**Kick-off: sealed 29-way plug housing for door harnesses**

Our harness customers need a sealed 29-way female plug housing to carry signals, power and a camera line between door and body. They buy it empty and assembled, load crimped contacts from the rear, plug spare ways and pull a boot over the wire outlet. Volume is 500,000 a year.

**Contacts:** 26 MCON 1.2 on 4.0 mm pitch and two MCP 2.8, with single-wire seals for 3.55 and 5.2 mm bores, and one miniature coaxial contact with its own seal.

**Header, already fixed**
- Collar 43.7 x 20.0 mm inside, 51.1 mm long outside, 28.7 mm over its upper and lower faces, each with a 1 mm recess at its middle; key grooves at one end; slots for locating posts.
- Four 4 mm pegs, two above and two below, 26 mm apart, 32 mm over their tips.
- Blades meet the contacts over the last 3 mm. Mating takes up to 120 N, unplugging 80 N.

**Targets**
- At most 42 mm high and 38 mm deep at all times; at most 90 mm long when mated and 115 mm when ready to mate. Nothing may sweep through the wire outlet.
- Mass below 50 g.
- Mated with one hand, without tools, with at most 75 N. The plug draws itself in by at least 5 mm.
- Delivered ready to mate, and stays so under a 75 N push until it sits on the header.
- A separate confirmation of full mating, which a 60 N push can't force early.
- Every contact held in two independent ways; a contact that isn't home must prevent mating. Contacts replaceable.
- IPX7 to ISO 20653; -40 to +105 °C; 12 V.
- Price below €2.00 for the empty set.

**Means:** we mould thermoplastics and silicone, stamp and plate strip, and build tools and assembly lines. Suppliers cover springs, die casting, turning, overmoulding and printed labels.

---

**Pulling 120 N with a 75 N thumb**

The header needs 120 N and the hand may give 75 N, so a straight push is out. The four pegs are there to be pulled. The plug needs a mechanism that draws them in by at least 5 mm, and a good part of its effort will go into friction.

I first consider a U-shaped lever. To lie flat over the end of the plug, its arms must be longer than half the plug. The header's collar alone makes that about 26 mm. With pivots near the middle and some 10 mm behind the front, the raised bail stands 36 mm back before it has any thickness. That uses up the 38 mm depth, and the bail stands in the wire outlet. A slider moving across the plug avoids both. Two flat plates with cam slots, joined by a push pad, also suit the height: the peg tips take 32 mm of the 42 mm, which leaves 5 mm a side for plate and wall. My plates are 2.7 mm thick and the housing is 38 mm high.

The stroke follows from the force. I give the cam two slopes: 3 mm of draw in the first 4.5 mm of stroke, before the blades touch, then 3 mm in 19 mm, which is 9 degrees. With friction 0.15 (8.5 degrees), the pegs need 120 x tan(17.5°) = 38 N and the plates rubbing on their ledges need 0.15 x 120 = 18 N. That makes 56 N, or about 60 N with the drag of the spring arms. One even slope would be 14.3 degrees and need 69 N before that drag. A 15 mm stroke with the same start and end would leave 9 mm for the blades, at 18 degrees and 79 N. So the stroke is 25 mm and the draw 6.0 mm. The slot ends in a flat run, so a pull on the harness can't drive the slider back.

The stroke also sets the housing's length. The open plates must still reach the far pegs at x = -8, so their tips lie at -11.1. Closing takes them to -36.1, and the housing ends at -35.5. Its shroud is 70 mm long.

**Staying open, then staying shut**

The slider must arrive open and resist 75 N. A rounded detent alone would let go under such a push, so each plate gets a stop arm with a square tooth in a window of the housing. The overlap is 0.45 mm on a 2 mm wide arm: 75 / (2 x 0.45 x 2) = 42 MPa. A barb on the same arm keeps the slider captive. The header's collar lifts this barb by 0.9 mm and takes the tooth out of its window, so the header itself gives the release. Latch arms at the plates' tips click into the rear wall, open and shut.

Those latches aren't a confirmation. A slider left 5 mm short looks nearly shut, yet the halves are still 0.55 mm apart. I add a small bolt in the pad. While the slider is open, two wings on the bolt's sensing beam butt against teeth after 0.2 mm. At the end of the stroke a rib on the housing lifts the beam by 0.8 mm, against an overlap of 0.5 mm. The bolt then travels 3.5 mm and its tongue enters a loop on the housing by 2.95 mm. Wings and teeth are raked by 10 degrees, since a push beside the beam's axis would otherwise tend to lift it off.

**Holding 29 contacts twice**

Each blade contact is held by a moulded finger beside it. In a one-piece block the fingers would lie behind a closed front wall, whose blade openings of 1.5 x 0.9 mm are too small for the tool steel that shapes a 1.4 mm wide finger with its tooth. So the block is split. The inner housing carries the fingers and seal bores, and a front spacer, the buffer, carries the funnels and contact rooms. A signal finger bends by 0.45 mm over 7.4 mm: 1.5 x 0.95 x 0.45 / 7.4² = 1.2 % strain with a rigid root. That is as far as I want to go in this plastic.

The second hold is a grid that slides down by 1.2 mm between these two pieces and puts a bar 1.1 mm across every passage. A contact that has entered the grid but isn't home lies under a bar and keeps the grid up. The grid's catch then stands 1.0 mm inside the way of the header's collar. When shut it clears the collar by 0.2 mm.

**Keeping water out**

A face seal would depend on the last tenths of the draw, which the play takes away. A radial ring doesn't. It sits on the inner housing with lips 2.1 mm high in a 1.6 mm gap, a squeeze of 24 %. Two lips meet the header's collar. The third meets a socket in the outer housing and closes the path between the housings. Wire seals sit in round bores, with 0.45 mm between neighbours on the 4 mm pitch. The slider channels stay outside the sealed room.

**Materials and tools**

The €2.00 price speaks against steel springs, screws and inserts: every spring is moulded into its piece, and the plastic pieces snap together. It also favours one common resin. Outer housing, inner housing, buffer, secondary lock and position lock are PBT-GF30, which takes up little water and keeps its pitch. The slider is PA6-GF30, because it rubs on PBT under load, and unlike plastics wear each other less. PTFE in its resin lowers the friction. The slider swells in damp air, so it runs with 0.15 mm a side. The seal is liquid silicone.

At 500,000 a year all seven pieces earn their own moulds. The outer housing opens along the mating axis, with two side slides that form the channels and meet in the middle. Most channel walls therefore lean by 0.5 degrees from there, but not the ledge that carries the cams. The slider needs upper and lower slides for cams and arms, and an end slide for its grip. Thick ends and plates are cored or pocketed, for even cooling and for the mass. The seal is parted at its rear face, so that no flash lies on a lip. The set contains no bought parts; contacts, wire seals, plugs and boot are the harness maker's.

**Order of assembly**

Stretch the seal onto the inner housing from the rear, thread the secondary lock over the fingers, and snap on the buffer, which traps the lock. Push this block into the outer housing from the front until its two straps catch; their unequal widths allow one way round only. Clip the position lock into the slider from the rear, then push the slider in until its teeth hold it open.

**Check against the brief**

- Mated size: met, 77.9 mm long over pad and plate tips (limit 90), 38 mm high (42), 33.6 mm deep over posts and boot collar (38). The wire outlet stays free.
- Ready to mate: met, 102.3 mm long (limit 115), with the same height and depth.
- Mass: about 43 g estimated; to be weighed.
- Contacts and header: met by layout, with 26, two and one ways, and an off-centre mouth of 51.7 x 29.0 mm that takes the 51.1 x 28.7 mm collar but rejects a reversed header.
- Draw: met, 6.0 mm as drawn and about 5.5 mm after play (0.2 mm in the slots, 0.3 mm in the channels), against 5 mm.
- Hand force: met at friction 0.15 (60 of 75 N), but not shown at 0.2 (about 73 N, with the drag a guess). Missed at 0.3, with about 101 N. Friction on moulded pieces is to be tested. Plain PA6-GF30 could come near that miss, so the slider's resin is lubricated with PTFE. Before release its pad must need no more than 75 N on a 120 N header; friction of 0.2 alone would leave just 2 N for a wrong guess of the drag. This resin costs more and is weaker than the plain one, so teeth, latch arms and the web beside the latch slit must be tested in it, and the barbs grip the header less.
- Open under 75 N: 42 MPa on the teeth; to be tested.
- Early confirmation under 60 N: blocked after 0.2 mm of free travel; to be tested. This push also levers the open plates, and I estimate 79 MPa in the 1.6 mm web beside the latch slit.
- Blocked mating: met for contacts that reach into the grid; missed for one left more than about 9 mm short, which stays behind it. I see no cheap stop for that one, so before release I ask the buyer: may the harness maker's electrical test of every loaded way catch it instead?
- Two holds, replaceable contacts: met by geometry, with finger teeth of at least 0.45 mm and bars 1.1 mm across the passages. Each finger has a release slot, and the lock can be levered up. Holding forces are to be tested.
- Unplugging at 80 N: the narrow strap, if it takes half, sees 40 / (2 x 1.5 x 1.12) = 12 MPa; to be tested with the clips.
- IPX7, temperature and 12 V: to be tested.
- Price: not costed; resin, moulding, tools and assembly must be added up against €2.00 before release. Moulded springs, snap joints and the shared resin serve it.

Some weak spots stay open. Local strain may reach about 1.5 % at the latch arms' roots (2.4 % under 60 N on the blocked bolt) and 1.8 % in the corners of the buffer's clip windows at assembly. Those corners are sharp in the model and need radii. The arms' 2.4 % must be checked against the limit of the PTFE resin, and the arms lengthened at their tips, along with the housing, if it is too much; longer slits would thin the web beside them. A swollen slider may stop 0.2 mm short, which leaves the sensing beam only 0.1 mm clear of its teeth; if a damp slider then blocks the bolt, the housing's rib must be raised. Until the slider moves, only the barbs' friction keeps the plug on its header, so the worker must hold it there; whether one hand can do both is to be tested. If it can't, the housing needs a catch for the header.

design.py (build123d, millimetres) builds the pieces and their assembly, and ends with product, the parts list, where each made piece names the folder of its shop programs. Its other words: bodies: what moves as one, the first standing still; joins: how the copies of a body hold; joints: a tree, each at 0 in the pose drawn; after: joints that move first; holds_by: the pair that keeps a setting, or hand, or load; stops: copies that meet at the end of a range; followers: pushed along until they touch; order: each copy with the way it comes from, and how far; show: about six seconds of the product at work; stands: false if it is held, hung or bolted down; part_of: the larger machine; limbs: a latch, tab or flap that bends as part of its piece; yearly: how many are made in a year; spec: the ratings, loads, sizes and flows of such a product.

FILE: design.py
"""Sealed 29-way female harness connector with a cam slider, a secondary lock and a position lock."""
from math import radians, tan

from build123d import *


# y runs from the mating face to the wires; x and z are measured from the cavity block's axis. Pairs are limits.
LEAN = tan(radians(0.5))  # draft of all deep walls
EDGE, BEVEL, SMALL_EDGE = 0.5, 0.4, 0.3
RUN, PLAY, SNAP_PLAY = 0.15, 0.1, 0.2  # clearance a side of the slider and of the small pieces, and behind a snap
CUT = Mode.SUBTRACT

# Outer housing
LEFT, RIGHT, DEPTH, HALF = -35.5, 34.5, 22, 19
WAIST_X, WAIST_Z, WAIST_R = -32.5, 12, 1.5
MOUTH_X, MOUTH_Z, BAY_Z, FLOOR = (-27.5, 24.2), 14.5, 10, 20.3
KEY_X, KEY_Z, KEY_R = -26.3, (5.8, 9.1), 0.6
LEDGE, RAIL_Y, RAIL_Z, CEILING = 2.8, 1.75, 15.7, 17.5
NOTCH_X, NOTCH_W, NOTCH_Z, NOTCH_R = (-8, 18), 4.6, 16.6, 0.8
PILLAR_X, PILLAR_Y, END_X, END_Y = 31, 1.2, 32.9, 4.3
SCOOP_X, SCOOP_Y, SCOOP_R = (29.6, 32.5), (3.7, 18.5), 0.8
POST_X, POST_W, POST_Y, POST_Z = (-29.7, 32.2), 1.6, -2.4, (4.7, 9.6)
PLINTH_W, PLINTH_Y, PLINTH_Z = 2.2, -0.6, (4.4, 10.2)
WEB_W, WEB_Y, WEB_Z = 1.2, -1.6, 1
LOOP_X, LOOP_Y, LOOP_Z, LOOP_R, EYE_X, EYE_Z = 40.2, 3.5, 6.7, 2, (36.5, 38.9), 4.8
BEAM_X, BEAM_Z, BEAM_KNEE, CREST_X, CREST_Y = (29.9, 32.7), 1, 13.6, 34.7, (16.4, 19)
WINDOWS_X, WINDOW_Z, PORCH_X, PORCH_Y = [(-31, -28.7), (25.5, 31.1)], (11.3, 14.7), 33.2, 1
COLLAR_Z, COLLAR_ARC, COLLAR_END = 11.9, 56, 31.2
BARB_Y, BARB_H, RIB_PITCH, RIB_W, RIB_H, RIBS = (27.1, 28), 2.6, 4.3, 2.3, 0.5, 10
COLLAR_X, COLLAR_R, COLLAR_WALL = 21.95, 4, 1.6  # ends and wall of the boot collar
WINDOW_Y, HOLLOW_X, HOLLOW_Y, HOLLOW_Z = 19, -29.5, (1.5, FLOOR), (0.6, BAY_Z)  # coring of the ends
SOCKET_Y, SOCKET_WALL, SOCKET_FLARE = (17.6, 18.7), 1.5, 0.9  # seal socket and its lead-in
WIRES_X, WIRES_Z, WIRES_R = 19.3, 7.9, 4.2  # opening that passes the wires with their seals

# Ways, for 1.2 x 0.6 and 2.8 x 0.8 blades and a miniature coaxial contact
PITCH, FIRST_COLUMN, TOP_ROW, SIDE_ROW = 4, -11.5, 6, 3.8
COLUMNS = [FIRST_COLUMN + PITCH * i for i in range(8)]
POWER_X, POWER_Z = -16.5, 4.3
COAX, COAX_KEYS = (14.8, -2.7), (-55, 55)
COAX_D, COAX_MOUTH, COAX_FUNNEL = 5.8, 5, 6.2  # the contact stops behind the narrower mouth
SIGNAL = dict(face=0.2, funnel=(2.4, 1.5), entry=(1.5, 0.9), pick=0.5,
              room=(2.2, 1.9), finger=(1.4, 0.95), tooth=0.45, slot=1.5, bore=3.55)  # bore for the single-wire seals and plugs of MCON 1.2
POWER = dict(face=-2.1, funnel=(3.9, 1.9), entry=(3.1, 1.1), pick=0.65,
             room=(3.8, 2.6), finger=(2.4, 1.2), tooth=0.6, slot=1.95, bore=5.2)  # bore for the single-wire seals and plugs of MCP 2.8
WAYS = [(Pos(x, 0, TOP_ROW - PITCH * row), SIGNAL) for x in COLUMNS[:6] for row in range(4)]
WAYS += [(Pos(x, 0, SIDE_ROW), SIGNAL) for x in COLUMNS[6:]]
WAYS += [(Pos(POWER_X, 0, z) * Rot(Y=90), POWER) for z in (POWER_Z, -POWER_Z)]
KEYWAYS = [Pos(COAX[0], 0, COAX[1]) * Rot(Y=angle) for angle in COAX_KEYS]

# Buffer: the front spacer of the cavity block
BLOCK_X, BLOCK_Z, STEP_X, STEP_R = 19.25, 8.4, (-14.4, -13.5), 0.8
FUNNEL_DEPTH, PRY_W, PRY_R, RECESS_Z = 0.5, 3, 0.9, 7.7
PICK_W, PICK_FUNNEL = 0.9, 1.5  # a pick's slot runs into the blade's entry, since a web between them wouldn't fill
CREEP_W, CREEP_Z, CREEP_DEPTH = 1.1, (0.5, 7.5), 0.7
PILOT_X, PILOT_D, PROBE_W, CORE_X, CORE_Z = -14.3, 2.6, 2, (-17.9, -16.3), 1.5
KEYWAY_W, KEYWAY_R, INDEX_X, INDEX_Z = 1.4, 4.1, (13.4, 15), 1.1
NOSE_X, NOSE_W, NOSE_Y, NOSE_TRACK = 15.3, 2, (0.6, 3), 0.35
RAMP_Y, RAMP_Z, RAMP_H, GUIDE_Z, GUIDE_DEPTH = (1, 2, 2.4), (3.5, 5.8), 0.8, (-2.4, 2.2), 1.2
FRONT_WALL, FLANGE_Y, BUFFER_BACK, SKIRT, SKIRT_END = 1, 7.4, 8.2, 1.25, 14.6
SLOT_RAMP = 0.75  # front end of a finger's slot
BELLY_X, BELLY_Z, BELLY_W = -20.6, -9.3, 4.2  # walls behind the outermost fingers
CLIP_T, CLIP_Z = 0.9, 5.8  # arms that snap over the inner housing's lugs
FOOT_X, FOOT_Z = (17.4, 20.5), (6.7, 7.9)  # feet that stand on the inner housing
HOLLOWS, HOLLOW_FLOOR = [((-15, -13.7), (-1.5, 1.5)), ((13.6, 17.6), (5.6, 7.2))], 2  # coring from the rear

# Inner housing and seal
INNER_FACE, SEAT_X, SEAT_R = 10.6, 20.25, 2
INNER_CORES = [((-18.6, -14.2), (-0.9, 0.9)), ((16.9, 19), (-7.3, -5.9))]
BORE_Y = 11.4, 13.5  # funnel from a seal bore into its passage
TOOTH_Y = 2.6, 3, 4.6  # a finger's tooth, from the face of its way
BEAK_L, BEAK_T = 0.8, 0.3  # tip of a finger, which the release pick wedges down
LUG_Y, LUG_Z, LUG_H = (11.2, 12.8, 13.2), (0.9, 3.8), 0.5
STRAP_T, STRAP_Y, WEDGE_L, WEDGE_H = 1.2, (29, 31), 2.3, 0.65  # straps that snap over two wedges in the boot collar
STRAPS = [(-1, 1.5, 3), (1, 2.5, 4.5)]  # side, half window, half width: unequal, so that the block enters one way round only
SEAL_FRONT, SEAL_BACK, SEAL_H, SEAL_STRETCH = SKIRT_END + PLAY, 0.9, 2.1, 0.3
GLAND = 1.6  # from the seal seat to the socket, and to the bore of the counterpart's collar
LIP_Y, LIP_W = (15.4, 16.8, 19.6), 0.8  # two lips for the counterpart's collar and one for the socket

# Secondary lock, open: its catch stands 1 mm into the way of the counterpart's collar
LOCK_TRAVEL, HEAD_X, HEAD_Y, HEAD_TOP = 1.2, (-10.8, 12.7), 3.1, 10.2
TAB_X, TAB_Y, TAB_TOP = (2.4, 6.2), 2, 11
GRID_X, GRID_Y = 17.2, (BUFFER_BACK, INNER_FACE - 2 * PLAY)  # its legs press the grid against the buffer
LEG_X = COLUMNS[1] + PITCH / 2, COLUMNS[4] + PITCH / 2
LEG_W, LEG_T, LEG_Z = 1.6, 1.6, (-3.25, BLOCK_Z + PLAY)
LEG_BEVEL_L, LEG_BEVEL_H = 3, 0.3  # bevel that keeps the tip of a bent leg off the buffer
PIP_Z, PIP_H, PIP_R, DETENT_H, FLANK = -2.5, 1.05, 0.25, 0.6, tan(radians(55))  # the pips press 0.25 into their detents, of which the play of the buffer's clips takes 0.1

# Slider, open; its x is measured from the inner face of the pad
SLIDER_AT, STROKE, TIP = 60, 25, -71.1
PLATE_Y, PLATE_Z, RAIL_END = (RAIL_Y + RUN, FLOOR - RUN), (MOUTH_Z + RUN, CEILING - RUN), (0.2, 1.2)
PAD_T, PAD_Y, PAD_Z, PAD_R, PAD_BEVEL, RIM_X = 6.8, 4.05, 18.3, 2.3, 2.25, 3.4
GRIP_Y, GRIP_PITCH, GRIP_W, GRIP_DEPTH, GRIP_Z, BAND_Y, BAND_W = 7.1, 2.9, 1.6, 1.4, 2.5, 6.3, 3.2
CAM_W, CAM_BLEND, SKIN_Y, SKIN_Z = 4.2, 6, 8.9, 16.25  # for the counterpart's 4 mm pegs
CAM_PATH = [(0, 10.5), (4.5, 13.5), (23.5, 16.5), (STROKE, 16.5)]  # 9 degrees for the last 3 mm, where the blades enter
CAM_LEAD = (CAM_W / 2, 8.2), (5.1, 11.8)  # picks up a peg that is 1 mm short of home
POCKETS, POCKET_R, POCKET_DEPTH = [((-20.7, -3.1), (4, 10.3)), ((-13.1, -3.1), (12.3, 18.5))], 1.2, 1.7
DOG_X, DOG_L, DOG_H, DOG_CREST = MOUTH_X[1] - SLIDER_AT - PLAY, 1.8, 1.2, 7.4  # barb that keeps the slider captive, and that the counterpart's collar lifts
CATCH_X, CATCH_L, CATCH_H = WINDOWS_X[1][0] - SLIDER_AT + SNAP_PLAY, 1.8, 0.6  # square tooth that holds the slider open until then
ARM_X, ARM_Y, ARM_T, SLIT = (DOG_X - DOG_L, -23.9), (5.9, 7.9), 1.3, 0.8  # stop arm
LATCH_X, LATCH_ROOT, LATCH_T, LATCH_TAPER, LATCH_SLIT = -68.6, -58, 1.25, 0.4, 1.7  # the slit ends where it leaves a strong web behind the cam slot
LATCH_W, LATCH_H, LATCH_BACK = 2.4, 1.3, 0.75  # its bump is steeper on the side that holds the slider shut
LATCH_SLACK, LATCH_PRELOAD = 0.3, 0.4  # in its windows, open and shut
STOP_Y, STOP_Z = (4.8, 9.4), 11.5
BRACE_T = 0.8  # rib behind the wall that the bolted position lock bears on
SLOT_X, SLOT_Z, GAP_Z, TRACK_X, TRACKS_Z = (1.4, 3.6), 8.7, 3.3, 4.3, [(3.2, 4.7), (5.7, 7.2)]
SHAFT_X, SHAFTS_Y, RELIEF_Y, RELIEF_Z = (1.6, 3.1), [(6, 9.7), (10.9, 17.7)], 17.5, 4.6
GATE_X, GATE_Y, GATE_Z, SEAT_Y = 1.3, (16, 17.8), 1.5, 18.5  # teeth that block the position lock, and the seat of its head
BRIDGE_Y, BRIDGE_Z, GROOVE_Z = (14, 14.6, 16.6), (8.9, 10.4), 9.5  # detent that the position lock's barbs click over both ways, shallower than their stop

# Position lock, open, in the slider's frame
BOLT_TRAVEL, TONGUE_X, TONGUE_Z = 3.5, 2.35, 4.3
BOLT_X, BOLT_Z = (SLOT_X[0] + PLAY, SLOT_X[1] - PLAY), SLOT_Z - PLAY
BUTTON_X, BUTTON_Y, THUMB_X, THUMB_Y = 5.2, (SEAT_Y + BOLT_TRAVEL, 23.7), 6.5, 21.6
SHOULDER_Y, GUSSET, SPRING_T, SPRING_H = (7.4, 9.2), 1.3, 1.3, 0.75  # root of the tongue, and the barbed side arms
FEELER_Y, FEELER_Z, FRAME_Y = (8.4, 19.3), 3.6, 20.2  # sensing beam and its frame
FRAME_Z = FEELER_Z + SLIT, BOLT_Z - SPRING_T - SLIT
WING_X, WING_Y, WING_Z, TOE_X, TOE_Z = 0.8, (GATE_Y[1] + PLAY, FEELER_Y[1]), 3.1, -1.1, 0.9
RAKE = tan(radians(10))  # wings and teeth hook into each other, so that a push on the blocked lock can't lift its beam


def both(half):
    return -half, half


def about(middle, width):
    return middle - width / 2, middle + width / 2


def mid(limits):
    return sum(limits) / 2


def vee(y, z, height):
    """The outline of a pip or of its detent."""
    return [(y, z - height / FLANK), (y + height, z), (y, z + height / FLANK)]


def places(way):
    """Where the ways of one kind lie."""
    return [place for place, kind in WAYS if kind is way]


def across(y):
    """The plane square to the mating axis; a sketch's x and y are the piece's x and z."""
    return Plane.XZ.offset(-y)


def rectangle(u, v, r=0, mode=Mode.ADD):
    size = abs(u[1] - u[0]), abs(v[1] - v[0])
    with Locations((mid(u), mid(v))):
        return RectangleRounded(*size, r, mode=mode) if r else Rectangle(*size, mode=mode)


def box(x, y, z, mode=Mode.ADD):
    with Locations((mid(x), mid(y), mid(z))):
        Box(*(abs(b - a) for a, b in (x, y, z)), mode=mode)


def outline(plane, points):
    with BuildSketch() as sketch:
        Polygon(*points, align=None)
    return plane * sketch.face()


def prism(plane, points, span, mode=Mode.ADD):
    """An outline extruded between two offsets of its plane."""
    extrude(outline(plane.offset(min(span)), points), abs(span[1] - span[0]), dir=plane.z_dir, mode=mode)


def panel(x, y, z, r=0, grow=0):
    """A rectangle across the mating axis."""
    with BuildSketch() as sketch:
        rectangle((min(x) - grow, max(x) + grow), (min(z) - grow, max(z) + grow), r and r + grow)
    return across(y) * sketch.face()


def drafted(x, y, z, r=0, mode=Mode.ADD, lean=LEAN):
    """A rectangle at y[0] that narrows by the draft on its way to y[1]."""
    loft([panel(x, y[0], z, r), panel(x, y[1], z, r, -lean * abs(y[1] - y[0]))], ruled=True, mode=mode)


def seat(y, grow=0):
    """The outline of the seal seat."""
    return panel(both(SEAT_X), y, both(BLOCK_Z), SEAT_R, grow)


def barrel(y, grow=0):
    """The outline of the boot collar."""
    with BuildSketch() as sketch:
        Rectangle(2 * (COLLAR_X + grow), 2 * HALF)
        for z in both(COLLAR_ARC - COLLAR_Z):
            with Locations((0, z)):
                Circle(COLLAR_ARC + grow, mode=Mode.INTERSECT)
        fillet(sketch.vertices(), COLLAR_R + grow)
    return across(y) * sketch.face()


def channel(end):
    """Half of the upper slider channel, from the middle to one end; the ledge that takes the cams' load has no draft."""
    def section(x):
        g = abs(x) * LEAN
        return outline(Plane.YZ.offset(x), [(LEDGE, MOUTH_Z), (FLOOR + g, MOUTH_Z), (FLOOR + g, CEILING + g),
                                            (RAIL_Y - g, CEILING + g), (RAIL_Y - g, RAIL_Z - g), (LEDGE, RAIL_Z - g)])

    with BuildPart() as room:
        loft([section(0), section(end)], ruled=True)
    return room.part


def boot_groove(end, height):
    """Half of the room between the rear wall and the collar's barb."""
    wall, flare = DEPTH - LEFT * LEAN, abs(end) * LEAN
    with BuildPart() as room:
        prism(Plane.XY, [(0, wall), (end, wall - flare), (end, BARB_Y[0] + flare), (0, BARB_Y[0])], both(height))
    return room.part


def scoop():
    """The finger cut-out in the end of the upper wall."""
    front, back = ((SCOOP_X[1], y) for y in SCOOP_Y)
    with BuildPart() as room:
        with BuildSketch(Plane.XY.offset(CEILING)) as sketch:
            with BuildLine():
                ThreePointArc(front, (SCOOP_X[0], mid(SCOOP_Y)), back)
                Polyline(back, (LOOP_X, SCOOP_Y[1]), (LOOP_X, SCOOP_Y[0]), front)
            make_face()
            fillet(sketch.vertices().group_by(Axis.X)[0], SCOOP_R)
        extrude(amount=HALF)
    return room.part


def make_outer_housing():
    def mouth(y):
        g = y * LEAN
        left, right = MOUTH_X[0] + g, MOUTH_X[1] - g
        upper = [(LOOP_X, BAY_Z - g), (right, BAY_Z - g), (right, MOUTH_Z), (left, MOUTH_Z),
                 (left, KEY_Z[1] + g), (KEY_X + g, KEY_Z[1] + g), (KEY_X + g, KEY_Z[0] - g), (left, KEY_Z[0] - g)]
        return outline(across(y), upper + [(x, -z) for x, z in reversed(upper)])

    rear, catch = BARB_Y[0], STRAP_Y[0] - SNAP_PLAY
    with BuildPart() as housing:
        # Shroud, with its waist, mouth, key ribs and peg notches
        prism(Plane.YZ, [(0, -HALF), (rear, rear * LEAN - HALF), (rear, HALF - rear * LEAN), (0, HALF)], (LEFT, RIGHT))
        fillet(housing.edges().filter_by_position(Axis.Y, EDGE, DEPTH), EDGE)
        drafted((LEFT - WAIST_Z, WAIST_X), (0, rear), both(WAIST_Z), WAIST_R, CUT, lean=0)
        loft([mouth(0), mouth(FLOOR)], ruled=True, mode=CUT)
        long_edges = housing.edges().filter_by_position(Axis.Y, EDGE, FLOOR - EDGE).filter_by_position(Axis.Z, *both(BAY_Z))
        fillet(long_edges.filter_by_position(Axis.X, KEY_X, MOUTH_X[1]), KEY_R)
        box((PILLAR_X, RIGHT), (0, PILLAR_Y), both(BAY_Z))
        for x in NOTCH_X:
            drafted(about(x, NOTCH_W), (0, LEDGE), both(NOTCH_Z), NOTCH_R, CUT, lean=0)
        chamfer(housing.faces().sort_by(Axis.Y)[0].edges(), BEVEL)

        # Boot collar with a ribbed barb
        loft([barrel(BARB_Y[1], BARB_H), barrel(COLLAR_END, RIB_H)], ruled=True)
        with GridLocations(RIB_PITCH, 0, RIBS - 1, 1):
            box(about(0, RIB_PITCH - RIB_W), (BARB_Y[1], COLLAR_END), both(HALF), CUT)
        loft([barrel(y, BARB_H) for y in BARB_Y], ruled=True)
        add([boot_groove(end, HALF) for end in both(LOOP_X)], mode=CUT)
        loft([barrel(DEPTH), barrel(COLLAR_END)], ruled=True)
        loft([barrel(y, (y - FLOOR) * LEAN - COLLAR_WALL) for y in (DEPTH, COLLAR_END)], ruled=True, mode=CUT)

        # Seal socket, wire opening, and the slots and wedges for the inner housing's straps
        loft([seat(y, GLAND + SOCKET_WALL) for y in (SOCKET_Y[0], FLOOR)], ruled=True)
        loft([seat(SOCKET_Y[0], GLAND + SOCKET_FLARE), seat(SOCKET_Y[1], GLAND), seat(FLOOR, GLAND)], ruled=True, mode=CUT)
        drafted(both(WIRES_X), (FLOOR, DEPTH), both(WIRES_Z), WIRES_R, CUT, -LEAN)
        wedge = [(EDGE, FLOOR), (PLAY, FLOOR), (0, catch - WEDGE_L), (-WEDGE_H, catch - EDGE), (-WEDGE_H, catch), (EDGE, catch)]
        for side, window, width in STRAPS:
            drafted((0, side * (SEAT_X + PLAY)), (FLOOR, DEPTH), both(width + RUN), 0, CUT, -LEAN)
            prism(Plane.XY, [(side * (SEAT_X + x), y) for x, y in wedge], both(window - SNAP_PLAY))

        # Slider channel, and the end that the slider stops against
        add([channel(LEFT), channel(RIGHT), scoop()], mode=CUT)
        prism(Plane.XY, [(END_X, END_Y), (RIGHT, END_Y), (RIGHT, FLOOR), (END_X, FLOOR - RIGHT + END_X)], (0, MOUTH_Z), CUT)

        # Windows that the slider's latch clicks into, open and shut; the second keeps the slider pressed to its stop
        for x, slack in ((SLIDER_AT + LATCH_X, LATCH_SLACK), (SLIDER_AT + LATCH_X - STROKE, -LATCH_PRELOAD * LATCH_BACK / LATCH_H)):
            (left, right), gap = about(x, LATCH_W), RUN + abs(x) * LEAN
            box((left + gap - LATCH_SLACK, right - gap * LATCH_BACK / LATCH_H + slack), (FLOOR, rear), (MOUTH_Z, CEILING), CUT)

        # Coring of both ends
        for x in WINDOWS_X:
            drafted(x, (0, WINDOW_Y), WINDOW_Z, mode=CUT)
        box((WINDOWS_X[1][0], PORCH_X), (0, PORCH_Y), WINDOW_Z, CUT)
        box((WAIST_X, HOLLOW_X), HOLLOW_Y, HOLLOW_Z, CUT)

        # Locating posts
        for x in POST_X:
            box(about(x, POST_W), (POST_Y, 0), POST_Z)
            box(about(x, PLINTH_W), (PLINTH_Y, 0), PLINTH_Z)
            box(about(x, WEB_W), (WEB_Y, 0), (WEB_Z, POST_Z[0]))
            box(about(x, WEB_W), (WEB_Y / 2, 0), (0, WEB_Z))

        # Loop that the position lock enters, and the beam that releases that lock
        with BuildPart() as loop:
            with BuildSketch(across(0)) as sketch:
                rectangle((PILLAR_X, LOOP_X), both(LOOP_Z))
                fillet(sketch.vertices().group_by(Axis.X)[-1], LOOP_R)
            extrude(amount=-LOOP_Y)
            chamfer(loop.faces().sort_by(Axis.Y)[0].edges().sort_by(Axis.X)[1:], BEVEL)
            drafted(EYE_X, (LOOP_Y, 0), both(EYE_Z), 0, CUT, -LEAN)
        with BuildPart():
            drafted((BEAM_X[0], CREST_X), (LOOP_Y, FLOOR), both(BEAM_Z), lean=-LEAN)
            crest = [(BEAM_X[1], LOOP_Y), (BEAM_X[1], BEAM_KNEE), (CREST_X, CREST_Y[0]), (CREST_X, CREST_Y[1]), (END_X, FLOOR)]
            prism(Plane.XY, [(0, LOOP_Y), *crest, (0, FLOOR)], both(HALF), Mode.INTERSECT)

        split(bisect_by=Plane.XY)
        mirror(about=Plane.XY)
    return housing.part


def coax_bore(y0, y1):
    """The round way, which widens towards the wires."""
    with BuildPart() as bore:
        for y in (y0, y1):
            with BuildSketch(across(y)), Locations(COAX):
                Circle(COAX_D / 2 + (y - y0) * LEAN)
        loft(ruled=True)
    return bore.part


def passages():
    """The wire passages of the inner housing, each with a round bore for its wire's seal, and its coring."""
    with BuildPart() as rooms:
        for place, way in WAYS:
            wide = (way["bore"] + SMALL_EDGE,) * 2
            stations = (way["room"], INNER_FACE), (way["room"], BORE_Y[0]), (wide, BORE_Y[1]), (wide, FLOOR)
            with BuildPart():
                loft([place * panel(about(0, w), y, about(0, h)) for (w, h), y in stations], ruled=True)
                with Locations(place * across(FLOOR).location):
                    Cone(way["bore"] / 2, way["bore"] / 2 - FLOOR * LEAN, FLOOR, align=(Align.CENTER, Align.CENTER, Align.MIN), mode=Mode.INTERSECT)
        add(coax_bore(INNER_FACE, FLOOR))
        for x, z in INNER_CORES:
            drafted(x, (FLOOR, BORE_Y[1]), z)
    return rooms.part

def finger_places(way):
    """A retaining finger lies under each blade contact, and two of the small kind beside the coaxial one."""
    coaxial = [place * Pos(Z=PLAY - COAX_D / 2) for place in KEYWAYS if way is SIGNAL]
    return [place * Pos(Z=-way["room"][1] / 2) for place in places(way)] + coaxial

def finger(way):
    """A retaining finger, with z = 0 on the contact's floor. The ramp of its beak spans the slot for the release pick."""
    (w, t), (front, crest, heel) = way["finger"], (way["face"] + y for y in TOOTH_Y)
    rise = (INNER_FACE - front) * LEAN
    with BuildPart() as lance:
        loft([panel(about(0, w), INNER_FACE, (-t, 0)), panel(about(0, w - 2 * rise), front, (rise - t, rise))], ruled=True)
        loft([panel(about(0, w - 2 * rise), front, (rise - t, 0)), panel(about(0, w - EDGE), front - BEAK_L, (-way["pick"] - BEAK_T, -way["pick"]))], ruled=True)
        prism(Plane.YZ, [(front, 0), (front, way["tooth"]), (crest, way["tooth"]), (heel, 0)], about(0, w - 2 * PLAY))
    return lance.part


def make_inner_housing():
    waist = LUG_Y[2]
    with BuildPart() as housing:
        # Block, whose rear part is the seal seat, with its passages and fingers
        for y in (INNER_FACE, FLOOR):
            drafted(both(SEAT_X), (waist, y), both(BLOCK_Z), SEAT_R)
        chamfer(housing.faces().sort_by(Axis.Y)[0].edges(), SMALL_EDGE)
        add(passages(), mode=CUT)
        for way in (SIGNAL, POWER):
            lance = finger(way)
            with Locations(finger_places(way)):
                add(lance)

        # Shoulder that holds the seal where the buffer's skirt is cut away
        drafted((HEAD_X[0] + PLAY, HEAD_X[1] - PLAY), (waist, SKIRT_END), (BLOCK_Z - EDGE, BLOCK_Z + SKIRT))

        # Detents of the secondary lock, open and shut
        for x in LEG_X:
            for z in (PIP_Z, PIP_Z - LOCK_TRAVEL):
                prism(Plane.YZ, vee(INNER_FACE, z, DETENT_H), about(x, LEG_W + 2 * RUN), CUT)

        # At each end, two lugs for the buffer's clip and a strap into the collar
        lug = [(-PLAY, LUG_Y[0]), (LUG_H, LUG_Y[1]), (LUG_H, waist), (-PLAY, waist)]
        strap = [(0, FLOOR), (0, STRAP_Y[1]), ((STRAP_Y[1] - FLOOR) * LEAN - STRAP_T, STRAP_Y[1]), (-STRAP_T, FLOOR)]
        for side, window, width in STRAPS:
            for up in (-1, 1):
                prism(Plane.XY, [(side * (SEAT_X + x), y) for x, y in lug], (up * LUG_Z[0], up * LUG_Z[1]))
            prism(Plane.XY, [(side * (SEAT_X - PLAY + x), y) for x, y in strap], both(width))
            box((0, side * RIGHT), (FLOOR, STRAP_Y[0]), both(window), CUT)
    return housing.part


def make_seal():
    """The ring at its free size, before it is stretched onto its seat."""
    bore = BLOCK_Z - SEAL_STRETCH
    with BuildPart() as seal:
        with BuildSketch(Plane.YZ) as section:
            rectangle((SEAL_FRONT, FLOOR), (bore, bore + SEAL_BACK))
            with Locations([(y, bore + (SEAL_H + PLAY) / 2) for y in LIP_Y]):
                SlotOverall(SEAL_H - PLAY, LIP_W, rotation=90)
            roots = section.vertices().filter_by_position(Axis.Y, *about(bore + SEAL_BACK, PLAY))
            fillet(roots.sort_by(Axis.X)[2:-2], 2 * PLAY)
        sweep(path=seat(SEAL_FRONT).outer_wire(), is_frenet=True)
    return seal.part


def buffer_rooms():
    """All that opens to the rear of the buffer."""
    top = BLOCK_Z + 2 * SKIRT
    with BuildPart() as rooms:
        # Contact rooms: two ledges carry the contact over its finger's slot, and a filled corner lets it in one way up only
        for way in (SIGNAL, POWER):
            (w, h), stop = way["room"], way["face"] + FRONT_WALL
            slot_x, low = about(0, way["finger"][0] + 2 * PLAY), -h / 2 - way["slot"]
            with BuildPart(mode=Mode.PRIVATE) as room:
                loft([outline(across(y), [(g - w / 2, g - h / 2), (w / 2 - g, g - h / 2), (w / 2 - g, h / 2 - EDGE), (w / 2 - EDGE, h / 2 - g), (g - w / 2, h / 2 - g)])
                      for y, g in ((BUFFER_BACK, 0), (stop, (BUFFER_BACK - stop) * LEAN))], ruled=True)
                stations = (BUFFER_BACK, low), (stop + SLOT_RAMP, low), (stop, low + SLOT_RAMP)
                loft([panel(slot_x, y, (z, 0), grow=(y - BUFFER_BACK) * LEAN) for y, z in stations], ruled=True)
            with Locations(places(way)):
                add(room.part)
        stop = SIGNAL["face"] + FRONT_WALL
        add(coax_bore(stop, BUFFER_BACK))
        with BuildPart(mode=Mode.PRIVATE) as keyway:
            drafted(about(0, SIGNAL["finger"][0] + 2 * PLAY), (BUFFER_BACK, stop), (PLAY - COAX_D / 2 - SIGNAL["slot"], -COAX_D / 3))
        with Locations(KEYWAYS):
            add(keyway.part)
        for x, z in HOLLOWS:
            drafted(x, (BUFFER_BACK, HOLLOW_FLOOR), z)

        # Inside of the skirt, recess of the secondary lock's head with its pry notch, tracks behind the noses, and the slits that free the clips
        drafted(both(SEAT_X + PLAY), (BUFFER_BACK, SKIRT_END), both(BLOCK_Z + PLAY), SEAT_R + PLAY, lean=-LEAN)
        drafted((HEAD_X[0] - PLAY, HEAD_X[1] + PLAY), (HEAD_Y - PLAY, SKIRT_END), (RECESS_Z, top), lean=-LEAN)
        with BuildSketch(Plane.XY.offset(RECESS_Z)):
            rectangle(about(mid(TAB_X), PRY_W), (TAB_Y, HEAD_Y + PRY_R), PRY_R)
        extrude(amount=top - RECESS_Z)
        for side in (-1, 1):
            for x in both(NOSE_X):
                drafted(about(x, NOSE_W), (NOSE_Y[1], SKIRT_END), (side * (BLOCK_Z - NOSE_TRACK), side * top), lean=-LEAN)
            drafted(both(SEAT_X + 2 * SKIRT), (BUFFER_BACK, SKIRT_END), (side * CLIP_Z, side * (CLIP_Z + SLIT)), lean=-LEAN)
    return rooms.part


def make_buffer():
    face, proud = SIGNAL["face"], POWER["face"]
    with BuildPart() as buffer:
        # Body, with the power ways standing proud
        drafted(both(BLOCK_X), (BUFFER_BACK, proud), both(BLOCK_Z), EDGE)
        prism(Plane.XY, [(STEP_X[0], proud), (STEP_X[1], face), (RIGHT, face), (RIGHT, proud)], both(HALF), CUT)
        fillet(buffer.edges().filter_by(Axis.Z).filter_by_position(Axis.X, *STEP_X), STEP_R)
        chamfer(buffer.edges().filter_by(lambda e: e.bounding_box().max.Y < face + PLAY and abs(e.center().Z) > BLOCK_Z - EDGE), SMALL_EDGE)

        # Bellies that close the slots of the bottom row and of the power ways, and stop their fingers from overbending
        low, left = PLAY - BLOCK_Z, PLAY - BLOCK_X
        belly = [(face + BEVEL, low), (face + BEVEL + low - BELLY_Z, BELLY_Z), (BUFFER_BACK, BELLY_Z - PLAY), (BUFFER_BACK, low)]
        prism(Plane.YZ, belly, (COLUMNS[0] - PITCH / 2, COLUMNS[5] + PITCH / 2))
        belly = [(left, proud), (BELLY_X, proud + left - BELLY_X), (BELLY_X - PLAY, BUFFER_BACK), (left, BUFFER_BACK)]
        for z in both(POWER_Z):
            prism(Plane.XY, belly, about(z, BELLY_W))

        # Flange and skirt; each end of the skirt is a clip with two windows
        with BuildPart():
            drafted(both(SEAT_X + SKIRT), (FLANGE_Y, SKIRT_END), both(BLOCK_Z + SKIRT), SEAT_R + SKIRT)
            box((SEAT_X + PLAY + CLIP_T, RIGHT), (FLANGE_Y, SKIRT_END), both(CLIP_Z + PLAY), CUT)
            for z in both(mid(LUG_Z)):
                box((SEAT_X, RIGHT), (INNER_FACE, LUG_Y[2] + PLAY), about(z, LUG_Z[1] - LUG_Z[0] + 2 * SNAP_PLAY), CUT)
            split(bisect_by=Plane.YZ)
            mirror(about=Plane.YZ)

        # Noses, ramps and groove that guide the counterpart's collar
        bow = [(-NOSE_W / 2, NOSE_Y[1]), (-NOSE_W / 2, mid(NOSE_Y)), (0, NOSE_Y[0]), (NOSE_W / 2, mid(NOSE_Y)), (NOSE_W / 2, NOSE_Y[1])]
        ramp = [(-PLAY, RAMP_Y[0]), (RAMP_H, RAMP_Y[1]), (RAMP_H, RAMP_Y[2]), (-PLAY, RAMP_Y[2])]
        for side in (-1, 1):
            for at in both(NOSE_X):
                with BuildPart() as nose:
                    prism(Plane.XY, [(at + x, y) for x, y in bow], (side * (BLOCK_Z - NOSE_TRACK), side * (BLOCK_Z + SKIRT)))
                    fillet(nose.faces().sort_by(Axis.Z)[-1 if side > 0 else 0].edges().sort_by(Axis.Y)[:-1], EDGE)
            prism(Plane.XY, [(BLOCK_X + x, y) for x, y in ramp], (side * RAMP_Z[0], side * RAMP_Z[1]))
        floor, (low, high) = BLOCK_X - GUIDE_DEPTH, GUIDE_Z
        loft([outline(across(y), [(BLOCK_X, high - g), (floor + g, high - g), (floor + g, low + GUIDE_DEPTH + g), (BLOCK_X, low + g)])
              for y, g in ((face, 0), (FLANGE_Y, FLANGE_Y * LEAN))], ruled=True, mode=CUT)
        add(buffer_rooms(), mode=CUT)

        # Feet
        for side in (-1, 1):
            for up in (-1, 1):
                box((side * FOOT_X[0], side * FOOT_X[1]), (BUFFER_BACK, INNER_FACE), (up * FOOT_Z[0], up * FOOT_Z[1]))

        # Blade funnels, each with a slot for the release pick
        for way in (SIGNAL, POWER):
            y, floor = way["face"], -way["room"][1] / 2
            with BuildPart(mode=Mode.PRIVATE) as entry:
                stations = (way["funnel"], 0), (way["entry"], FUNNEL_DEPTH), (way["entry"], FRONT_WALL)
                loft([panel(about(0, w), y + depth, about(0, h)) for (w, h), depth in stations], ruled=True)
                stations = (PICK_FUNNEL, 0), (PICK_W, SMALL_EDGE), (PICK_W, FRONT_WALL)
                loft([panel(about(0, w), y + depth, (floor - way["pick"], 0)) for w, depth in stations], ruled=True)
            with Locations(places(way)):
                add(entry.part, mode=CUT)

        # Mouth of the coaxial way, with release slots
        with BuildSketch(across(face)):
            with Locations(COAX):
                for angle in COAX_KEYS:
                    Rectangle(KEYWAY_W, KEYWAY_R, -angle, (Align.CENTER, Align.MAX))
            rectangle(INDEX_X, (COAX[1], INDEX_Z))
        extrude(amount=-FRONT_WALL, mode=CUT)
        with Locations(across(face).location * Pos(*COAX)):
            CounterSinkHole(COAX_MOUTH / 2, COAX_FUNNEL / 2, FRONT_WALL, 90)

        # Creepage slots, pilot hole, probe grooves and coring
        with BuildSketch(across(face)):
            with Locations([(x + PITCH / 2, z) for x in COLUMNS[:5] for z in both(mid(CREEP_Z))]):
                SlotOverall(CREEP_Z[1] - CREEP_Z[0], CREEP_W, rotation=90)
        extrude(amount=-CREEP_DEPTH, mode=CUT)
        with Locations(across(proud).location * Pos(PILOT_X, 0)):
            Hole(PILOT_D / 2, face + CREEP_DEPTH - proud)
        for z in both(POWER_Z):
            box((BELLY_X, STEP_X[0] - EDGE), (proud, proud + BEVEL), about(z, PROBE_W), CUT)
        drafted(CORE_X, (proud, BUFFER_BACK - FRONT_WALL), both(CORE_Z), mode=CUT)
    return buffer.part


def make_secondary_lock():
    back = GRID_Y[1]
    with BuildPart() as lock:
        # Grid: a bar lies above each way
        with BuildSketch(across(GRID_Y[0])):
            rectangle(both(GRID_X), (LOCK_TRAVEL - BLOCK_Z, BLOCK_Z + PLAY))
            rectangle((LEFT, POWER_X + POWER["room"][1] / 2), (-HALF, -POWER_Z), mode=CUT)
            rectangle((COAX[0] - KEYWAY_R, RIGHT), (-HALF, COAX[1] + LOCK_TRAVEL), mode=CUT)
            with Locations(COAX):
                Circle(COAX_D / 2 + PLAY, mode=CUT)
            for x in LEG_X:
                rectangle(about(x, LEG_W + 2 * SLIT), (LEG_Z[0] - SLIT, LEG_Z[1]), mode=CUT)
        extrude(amount=GRID_Y[0] - back)
        for place, way in WAYS:
            w, h = way["room"]
            with Locations(place):
                box(about(0, w + 2 * PLAY), GRID_Y, (-h / 2 - way["finger"][1] - RUN, h / 2 + PLAY), CUT)

        # Detent legs with rounded pips, and the neck that they hang from
        front, (tip, root) = back - LEG_T, LEG_Z
        leg = [(back, root), (front, root), (front, tip + LEG_BEVEL_L), (front + LEG_BEVEL_H, tip), (back, tip)]
        for x in LEG_X:
            prism(Plane.YZ, leg, about(x, LEG_W))
            with BuildSketch(Plane.YZ.offset(x)) as pip:
                Polygon(*vee(back, PIP_Z, PIP_H), align=None)
                fillet(pip.vertices().sort_by(Axis.X)[-1], PIP_R)
            extrude(amount=LEG_W / 2, both=True)
        box((HEAD_X[0] + PLAY, HEAD_X[1] - PLAY), GRID_Y, (LEG_Z[1], HEAD_TOP - EDGE))

        # Head, and the square-fronted catch that it is levered up by
        with BuildPart() as head:
            drafted(HEAD_X, (back, HEAD_Y), (RECESS_Z + LOCK_TRAVEL, HEAD_TOP))
            fillet(head.faces().sort_by(Axis.Z)[-1].edges().sort_by(Axis.Y)[:-1], BEVEL)
        with BuildPart() as catch:
            drafted(TAB_X, (back, TAB_Y), (HEAD_TOP - 2 * PLAY, TAB_TOP))
            fillet(catch.faces().sort_by(Axis.Z)[-1].edges().sort_by(Axis.Y)[1:-1], SMALL_EDGE)
    return lock.part


def slider_inside():
    """The room between the plates; its draft leaves it narrowest at the stop arms."""
    with BuildPart() as room:
        for y in (0, DEPTH):
            drafted((TIP - PAD_T, 0), (DOG_CREST, y), both(PLATE_Z[0]), lean=-LEAN)
    return room.part


def plate_openings():
    """What passes through the upper plate: both cam slots, the slits that free its two arms, and two shafts, one with a window to the T-slot."""
    with BuildSketch() as cam:
        with BuildLine() as path:
            FilletPolyline(CAM_PATH, radius=CAM_BLEND)
        SlotArc(path.wire(), CAM_W)
        rectangle(about(STROKE, CAM_W), about(CAM_PATH[-1][1], CAM_W), POCKET_R)
        rectangle(about(0, CAM_W), (SKIN_Y, CAM_PATH[0][1]))
        rectangle(both(CAM_W), (0, SKIN_Y), mode=CUT)
        Polygon(*CAM_LEAD, (CAM_W / 2, CAM_LEAD[1][1]), align=None)

    latch = PLATE_Y[1] - LATCH_T
    with BuildPart() as openings:
        with BuildSketch(Plane.XY.offset(PLATE_Z[0])) as cuts:
            with Locations([(x - SLIDER_AT, 0) for x in NOTCH_X]):
                add(cam.sketch)
            rectangle((ARM_X[0] - SLIT, ARM_X[1]), (ARM_Y[0] - SLIT, ARM_Y[1] + SLIT))
            rectangle(ARM_X, ARM_Y, mode=CUT)
            Polygon((TIP, latch - LATCH_SLIT), (LATCH_ROOT, latch - SLIT), (LATCH_ROOT, latch), (TIP, latch), align=None)
            fillet(cuts.vertices().filter_by_position(Axis.X, *about(LATCH_ROOT, PLAY)).sort_by(Axis.Y)[-2:], SMALL_EDGE)
        extrude(amount=PAD_Z - PLATE_Z[0])
        box(ARM_X, ARM_Y, (PLATE_Z[0] + ARM_T, PAD_Z))
        box(SHAFT_X, (BRIDGE_Y[2], SHAFTS_Y[1][1]), (SLOT_Z, BRIDGE_Z[1]))
        for y in SHAFTS_Y:
            for z, g in ((BRIDGE_Z[1], 0), (PAD_Z, (PAD_Z - BRIDGE_Z[1]) * LEAN)):
                with BuildSketch(Plane.XY.offset(z)):
                    rectangle((SHAFT_X[0] - g, SHAFT_X[1] + g), (y[0] - g, y[1] + g))
            loft(ruled=True)
    return openings.part


def bolt_slot(y):
    """The T-slot of the position lock, from its teeth to y. In front, a groove that ends in a ramp takes each barb."""
    with BuildPart() as room:
        for x, z in [(SLOT_X, both(SLOT_Z)), ((0, SLOT_X[1]), both(GAP_Z))] + [((SLOT_X[0], TRACK_X), z) for z in TRACKS_Z]:
            drafted(x, (mid(GATE_Y), y), z, lean=-LEAN)
        if y < BRIDGE_Y[0]:
            roof = [(mid(GATE_Y), BRIDGE_Z[0]), (BRIDGE_Y[1], BRIDGE_Z[0]), (BRIDGE_Y[0], GROOVE_Z), (y, GROOVE_Z + (BRIDGE_Y[0] - y) * LEAN)]
            prism(Plane.YZ, [(y, BOLT_Z), (mid(GATE_Y), BOLT_Z), *roof], SHAFT_X)
        split(bisect_by=Plane.XY)
        mirror(about=Plane.XY)
    return room.part

def make_slider():
    front, back = PLATE_Y
    inner, outer = PLATE_Z
    with BuildPart() as slider:
        # Two plates with guide rails, the pad, and the stop against the housing
        with BuildSketch(across(front)) as side:
            rectangle((TIP, PAD_T), both(outer))
            rectangle((RIM_X, PAD_T), both(PAD_Z))
            fillet(side.vertices().group_by(Axis.X)[-1], PAD_R)
        extrude(amount=front - back)
        plan = [(TIP, front), (PAD_T - PAD_BEVEL, front), (PAD_T, front + PAD_BEVEL), (PAD_T, back - PAD_BEVEL), (PAD_T - PAD_BEVEL, back), (TIP, back)]
        prism(Plane.XY, plan, both(PAD_Z), Mode.INTERSECT)
        chamfer(slider.edges().filter_by(Axis.X).filter_by_position(Axis.Z, *about(outer, PLAY)), SMALL_EDGE)
        add(slider_inside(), mode=CUT)
        drafted((TIP, PAD_T), (PAD_Y, front), both(inner + (DOG_CREST - PAD_Y) * LEAN), 0, CUT, -LEAN)
        prism(Plane.XZ, [(TIP, 0), (RAIL_END[1], 0), (RAIL_END[1], inner), (RAIL_END[0], RAIL_Z + RUN), (TIP, RAIL_Z + RUN)], (-front, -LEDGE - RUN), CUT)
        box((END_X + STROKE - SLIDER_AT, PLAY), STOP_Y, (STOP_Z, inner + PLAY))
        box((-BRACE_T, PLAY), STOP_Y, (GAP_Z + PLAY, STOP_Z))

        # Pockets
        with BuildSketch(Plane.XY.offset(outer)):
            for x, y in POCKETS:
                rectangle(x, y, POCKET_R)
        extrude(amount=-POCKET_DEPTH, mode=CUT)
        fillet(slider.edges(Select.LAST).filter_by(Axis.Z, reverse=True), BEVEL)

        # Cam slots, each with a flared mouth
        add(plate_openings(), mode=CUT)
        stations = (front, BEVEL), (LEDGE + RUN, BEVEL), (LEDGE + RUN + BEVEL, (SKIN_Y - LEDGE) * LEAN), (SKIN_Y, 0)
        for x in NOTCH_X:
            loft([panel(about(x - SLIDER_AT, CAM_W), y, both(SKIN_Z), grow=grow) for y, grow in stations], ruled=True, mode=CUT)

        # Stop arm: the counterpart's collar runs up the barb's front ramp and lifts the square tooth out of its window
        root, low = inner + PLAY, inner - DOG_H
        with BuildPart():
            prism(Plane.XZ, [(ARM_X[0], root), (DOG_X - SLIT, low), (DOG_X, low), (DOG_X, root)], (-ARM_Y[0], -ARM_Y[1]))
            prism(Plane.YZ, [(ARM_Y[0], root), (DOG_CREST, low), (ARM_Y[1], low), (ARM_Y[1], root)], ARM_X, Mode.INTERSECT)
        tooth = [(CATCH_X, root), (CATCH_X, inner - CATCH_H), (CATCH_X + CATCH_H, inner - CATCH_H), (CATCH_X + CATCH_L, root)]
        prism(Plane.XZ, tooth, (-ARM_Y[0], -ARM_Y[1]))

        # Taper and bump of the latch arm
        prism(Plane.XY, [(TIP, back), (TIP, back - LATCH_TAPER), (LATCH_X, back - LATCH_TAPER), (LATCH_ROOT, back)], (0, PAD_Z), CUT)
        left, right = about(LATCH_X, LATCH_W)
        bump = [(left, back - EDGE), (left, back), (left + LATCH_H, back + LATCH_H), (right - LATCH_BACK, back + LATCH_H), (right, back), (right, back - EDGE)]
        prism(Plane.XY, bump, (inner + RUN, outer - SMALL_EDGE))

        # T-slot of the position lock, with the tooth that blocks it, room for its lifted beam, and the seat of its head
        add([bolt_slot(y) for y in PLATE_Y], mode=CUT)
        tooth = [(0, GATE_Y[0]), (WING_X, GATE_Y[0]), (GATE_X, mid(GATE_Y)), (GATE_X, GATE_Y[1]), (0, GATE_Y[1] - GATE_X * RAKE)]
        prism(Plane.XY, tooth, (GATE_Z, GAP_Z + PLAY))
        box((SLOT_X[0], TRACK_X), (mid(GATE_Y), back), both(RELIEF_Z), CUT)
        box((SLOT_X[0], PAD_T), (SEAT_Y, back), both(SLOT_Z), CUT)
        box((SLOT_X[0], PAD_T), (RELIEF_Y, back), both(RELIEF_Z), CUT)

        # Grip: three short grooves each side of the cross band, and a long one
        *short, long = (GRIP_Y + GRIP_PITCH * i for i in range(4))
        with BuildSketch(Plane.YZ.offset(PAD_T)):
            with Locations([(y, GRIP_Z + HALF / 2) for y in short]):
                SlotOverall(HALF, GRIP_W, rotation=90)
            rectangle(about(long, GRIP_W), both(HALF))
            rectangle((long, back), both(RELIEF_Z))
            rectangle((BAND_Y, long), about(0, BAND_W))
            with Locations((BAND_Y, 0)):
                Circle(BAND_W / 2)
        extrude(amount=-GRIP_DEPTH, mode=CUT)
        rims = slider.edges().filter_by(Axis.Z).filter_by_position(Axis.X, *about(PAD_T, PLAY))
        fillet(rims.filter_by_position(Axis.Y, GRIP_Y - GRIP_W, RELIEF_Y).filter_by_position(Axis.Z, RELIEF_Z, HALF), SMALL_EDGE)

        split(bisect_by=Plane.XY)
        mirror(about=Plane.XY)
    return slider.part


def make_position_lock():
    heel = SHAFTS_Y[1][1]
    with BuildPart() as lock:
        # Frame, with the tongue in front, and a barbed spring arm and a guide rail at its side
        with BuildSketch(Plane.YZ.offset(BOLT_X[0])):
            rectangle((SHOULDER_Y[0], BUTTON_Y[0]), (0, FRAME_Z[1]))
            rectangle(SHOULDER_Y, (0, BOLT_Z))
            rectangle((SHOULDER_Y[0], heel), (BOLT_Z - SPRING_T, BOLT_Z))
            rectangle((FEELER_Y[0], FRAME_Y), both(FRAME_Z[0]), SMALL_EDGE, CUT)
        extrude(amount=BOLT_X[1] - BOLT_X[0])
        tongue = [(PAD_Y, 0), (PAD_Y, TONGUE_Z - EDGE), (PAD_Y + EDGE, TONGUE_Z), (SHOULDER_Y[0], TONGUE_Z), (SHOULDER_Y[0], 0)]
        prism(Plane.YZ, tongue, (TONGUE_X, BOLT_X[1]))
        prism(Plane.XY, [(TONGUE_X, SHOULDER_Y[0] - GUSSET), (TONGUE_X, SHOULDER_Y[0]), (BOLT_X[0], SHOULDER_Y[0])], (0, TONGUE_Z))
        barb = [(heel - EDGE - SPRING_H, BOLT_Z), (heel - EDGE, BOLT_Z + SPRING_H), (heel, BOLT_Z + SPRING_H), (heel, BOLT_Z)]
        prism(Plane.YZ, barb, (SHAFT_X[0] + PLAY, SHAFT_X[1] - PLAY))
        box((BOLT_X[0], TRACK_X - PLAY), (FRAME_Y, BUTTON_Y[0]), (TRACKS_Z[1][0] + PLAY, TRACKS_Z[1][1] - PLAY))

        # Sensing beam: its wings butt against the slider's teeth until the housing lifts its toe
        beam = [(FEELER_Y[0], 0), (FEELER_Y[1], 0), (FEELER_Y[1], FEELER_Z), (FEELER_Y[0] + SLIT, FEELER_Z), (FEELER_Y[0], FEELER_Z + BEVEL)]
        prism(Plane.YZ, beam, (BOLT_X[0], TONGUE_X))
        wing = [(WING_X, WING_Y[0]), (BOLT_X[0], WING_Y[0] + (BOLT_X[0] - WING_X) * RAKE), (BOLT_X[0], WING_Y[1]), (WING_X, WING_Y[1])]
        prism(Plane.XY, wing, (0, WING_Z))
        with BuildPart() as toe:
            box((TOE_X, WING_X), WING_Y, (0, TOE_Z))
            chamfer(toe.edges().group_by(Axis.X)[0].filter_by(Axis.Z), SMALL_EDGE)
        mirror(about=Plane.XY)

        # Head and thumb block
        for x, y, z in (((BOLT_X[0], BUTTON_X), BUTTON_Y[0], BOLT_Z), ((BOLT_X[1], THUMB_X), THUMB_Y, RELIEF_Z - PLAY)):
            with BuildPart() as block:
                box(x, (y, BUTTON_Y[1]), both(z))
                chamfer(block.faces().sort_by(Axis.X)[-1].edges(), SMALL_EDGE)
    return lock.part


if __name__ == "__main__":
    housing_place, slider_place = Location((0, 0, HALF)), Location((SLIDER_AT, 0, HALF))
    assembly = Compound(children=[
        housing_place * make_outer_housing(),  # Outer housing-1
        housing_place * make_inner_housing(),  # Inner housing-1
        housing_place * make_seal(),  # Seal-1
        housing_place * make_secondary_lock(),  # Secondary lock-1
        housing_place * make_buffer(),  # Buffer-1
        slider_place * make_slider(),  # Slider-1
        slider_place * make_position_lock(),  # Position lock-1
    ])


def limb(name, of, x, y, z, root, axis, degrees):
    """A springy arm of a piece, which lies between the limits x, y and z and bends about its root."""
    shift = 0 if of == "Secondary lock-1" else SLIDER_AT
    return {"name": name, "of": of, "box": [[pick(span) for span in (x, y, z)] for pick in (min, max)],
            "at": [shift + root[0], root[1], HALF + root[2]], "axis": axis, "range": [0, degrees]}


RELEASE = 4.2  # degrees that the counterpart's collar lifts the stop arms
released = {"upper stop arm": RELEASE, "lower stop arm": RELEASE}
limbs = [limb("sensing beam", "Position lock-1", (TOE_X - PLAY, BOLT_X[1]), (FEELER_Y[0], FEELER_Y[1] + PLAY), both(FEELER_Z + EDGE),
              (mid((BOLT_X[0], TONGUE_X)), FEELER_Y[0], 0), [0, 0, -1], 4.8)]
for name, at in zip(("left", "right"), LEG_X):
    limbs += [limb(f"{name} detent leg", "Secondary lock-1", about(at, LEG_W + SLIT), (GRID_Y[0], GRID_Y[1] + 2 * PIP_H), (LEG_Z[0] - PLAY, LEG_Z[1]),
                   (at, GRID_Y[1] - LEG_T / 2, LEG_Z[1]), [-1, 0, 0], 3.6)]
for name, up in (("upper", 1), ("lower", -1)):
    plate = up * (PLATE_Z[0] - DOG_H - PLAY), up * CEILING
    limbs += [limb(f"{name} stop arm", "Slider-1", (ARM_X[0] - PLAY, ARM_X[1]), (ARM_Y[0] - PLAY, ARM_Y[1] + PLAY), plate,
                   (ARM_X[1], mid(ARM_Y), up * (PLATE_Z[0] + ARM_T / 2)), [0, up, 0], RELEASE),
              limb(f"{name} latch arm", "Slider-1", (TIP - PLAY, LATCH_ROOT), (PLATE_Y[1] - LATCH_T - PLAY, DEPTH), plate,
                   (LATCH_ROOT, PLATE_Y[1] - LATCH_T / 2, up * mid(PLATE_Z)), [0, 0, 1], 6.3),
              limb(f"{name} spring arm", "Position lock-1", SLOT_X, (SHOULDER_Y[1], SHAFTS_Y[1][1] + PLAY), (up * (BOLT_Z - SPRING_T - PLAY), up * (SLOT_Z + SPRING_H)),
                   (mid(BOLT_X), SHOULDER_Y[1], up * (BOLT_Z - SPRING_T / 2)), [-up, 0, 0], 4.8)]

product = {
    "name": "Sealed 29-way female connector with slider",
    "yearly": 500000,
    "pieces": {
        "Outer housing": {"folder": "outer_housing", "material": "PBT-GF30", "finish": "#d4d4d4 plastic"},
        "Inner housing": {"folder": "inner_housing", "material": "PBT-GF30", "finish": "#d4d4d4 plastic"},
        "Seal": {"folder": "seal", "material": "silicone", "finish": "grey rubber"},
        "Secondary lock": {"folder": "secondary_lock", "material": "PBT-GF30", "finish": "#b8b8b8 plastic"},
        "Buffer": {"folder": "buffer", "material": "PBT-GF30", "finish": "#e8e8e8 plastic"},
        "Slider": {"folder": "slider", "material": "PA6-GF30 with PTFE", "finish": "#e8e8e8 plastic"},
        "Position lock": {"folder": "position_lock", "material": "PBT-GF30", "finish": "#b8b8b8 plastic"},
    },
    "bodies": {"housing": ["Outer housing-1", "Inner housing-1", "Buffer-1", "Seal-1"],
               "grid": ["Secondary lock-1"], "cams": ["Slider-1"], "bolt": ["Position lock-1"]},
    "joins": [["Inner housing-1", "Outer housing-1", "snap"], ["Buffer-1", "Inner housing-1", "snap"],
              ["Seal-1", "Inner housing-1", "press"]],  # stretched on, and trapped between skirt and rear wall
    "joints": [
        {"name": "secondary lock", "type": "slide", "on": "housing", "moves": "grid", "at": [0, mid(GRID_Y), HALF], "axis": [0, 0, -1],
         "range": [0, LOCK_TRAVEL], "holds_by": ["left detent leg", "Inner housing-1"]},  # both legs hold it
        {"name": "slider", "type": "slide", "on": "housing", "moves": "cams", "at": [RIGHT, DEPTH / 2, HALF], "axis": [-1, 0, 0],
         "range": [0, STROKE], "after": released, "holds_by": ["upper latch arm", "Outer housing-1"]},  # both arms hold it, and the position lock bolts it shut
        {"name": "position lock", "type": "slide", "on": "cams", "moves": "bolt", "at": [SLIDER_AT + mid(SLOT_X), DEPTH / 2, HALF], "axis": [0, -1, 0],
         "range": [0, BOLT_TRAVEL], "after": {**released, "slider": STROKE}, "holds_by": ["upper spring arm", "Slider-1"]},  # both arms hold it
    ],
    "stops": [
        {"joint": "secondary lock", "at": 0, "between": ["Secondary lock-1", "Buffer-1"]},
        {"joint": "secondary lock", "at": LOCK_TRAVEL, "between": ["Secondary lock-1", "Buffer-1"]},
        {"joint": "slider", "at": 0, "between": ["upper stop arm", "Outer housing-1"]},  # the lower arm too
        {"joint": "slider", "at": STROKE, "between": ["Slider-1", "Outer housing-1"]},
        {"joint": "position lock", "at": 0, "between": ["upper spring arm", "Slider-1"]},  # the lower arm too
        {"joint": "position lock", "at": BOLT_TRAVEL, "between": ["Position lock-1", "Slider-1"]},
    ],
    "limbs": limbs,  # the fingers bend too, but only for contacts, which the harness maker fits
    "followers": [{"joint": arm, "between": [arm, cam], "toward": -1} for arm, cam in (
        ("left detent leg", "Inner housing-1"), ("right detent leg", "Inner housing-1"),
        ("upper latch arm", "Outer housing-1"), ("lower latch arm", "Outer housing-1"), ("sensing beam", "Outer housing-1"),
        ("upper spring arm", "Slider-1"), ("lower spring arm", "Slider-1"))],
    "order": [
        {"put": ["Outer housing-1"]},
        {"group": "cavity block", "steps": [
            {"put": ["Inner housing-1"]},
            {"put": ["Seal-1"], "from": [0, 1, 0], "travel": 20},
            {"put": ["Secondary lock-1"], "from": [0, -1, 0], "travel": 13},
            {"put": ["Buffer-1"], "from": [0, -1, 0], "travel": 16}]},
        {"put": ["@cavity block"], "from": [0, -1, 0], "travel": 35},
        {"group": "slider", "steps": [
            {"put": ["Slider-1"]},
            {"put": ["Position lock-1"], "from": [0, 1, 0], "travel": 20}]},
        {"put": ["@slider"], "from": [1, 0, 0], "travel": 55},
    ],
    "show": [
        {"move": {"secondary lock": LOCK_TRAVEL}, "seconds": 0.7},
        {"move": released, "seconds": 0.3},
        {"move": {"slider": STROKE}, "seconds": 1.7},
        {"move": {"position lock": BOLT_TRAVEL}, "seconds": 0.7},
        {"move": {"position lock": 0}, "seconds": 0.7},
        {"move": {"slider": 0}, "seconds": 1.3},
        {"move": dict.fromkeys(released, 0), "seconds": 0.2},
        {"move": {"secondary lock": 0}, "seconds": 0.4},
    ],
    "stands": False,
    "part_of": "vehicle wiring harness",
    "spec": {"size": [102, 34, 38],
             "loads": [{"on": "Inner housing-1", "newtons": 120, "way": [0, 1, 0]},  # the contacts' push, only while mating
                       {"on": "Buffer-1", "newtons": 80, "way": [0, -1, 0]},  # the contacts' drag, only while unplugging
                       {"on": "Slider-1", "newtons": 75, "way": [-1, 0, 0], "at": [SLIDER_AT + PAD_T, mid(PLATE_Y), HALF]},  # a thumb on the pad
                       {"joint": "position lock", "newtons": 60}]},  # a thumb on its head while it is blocked
}
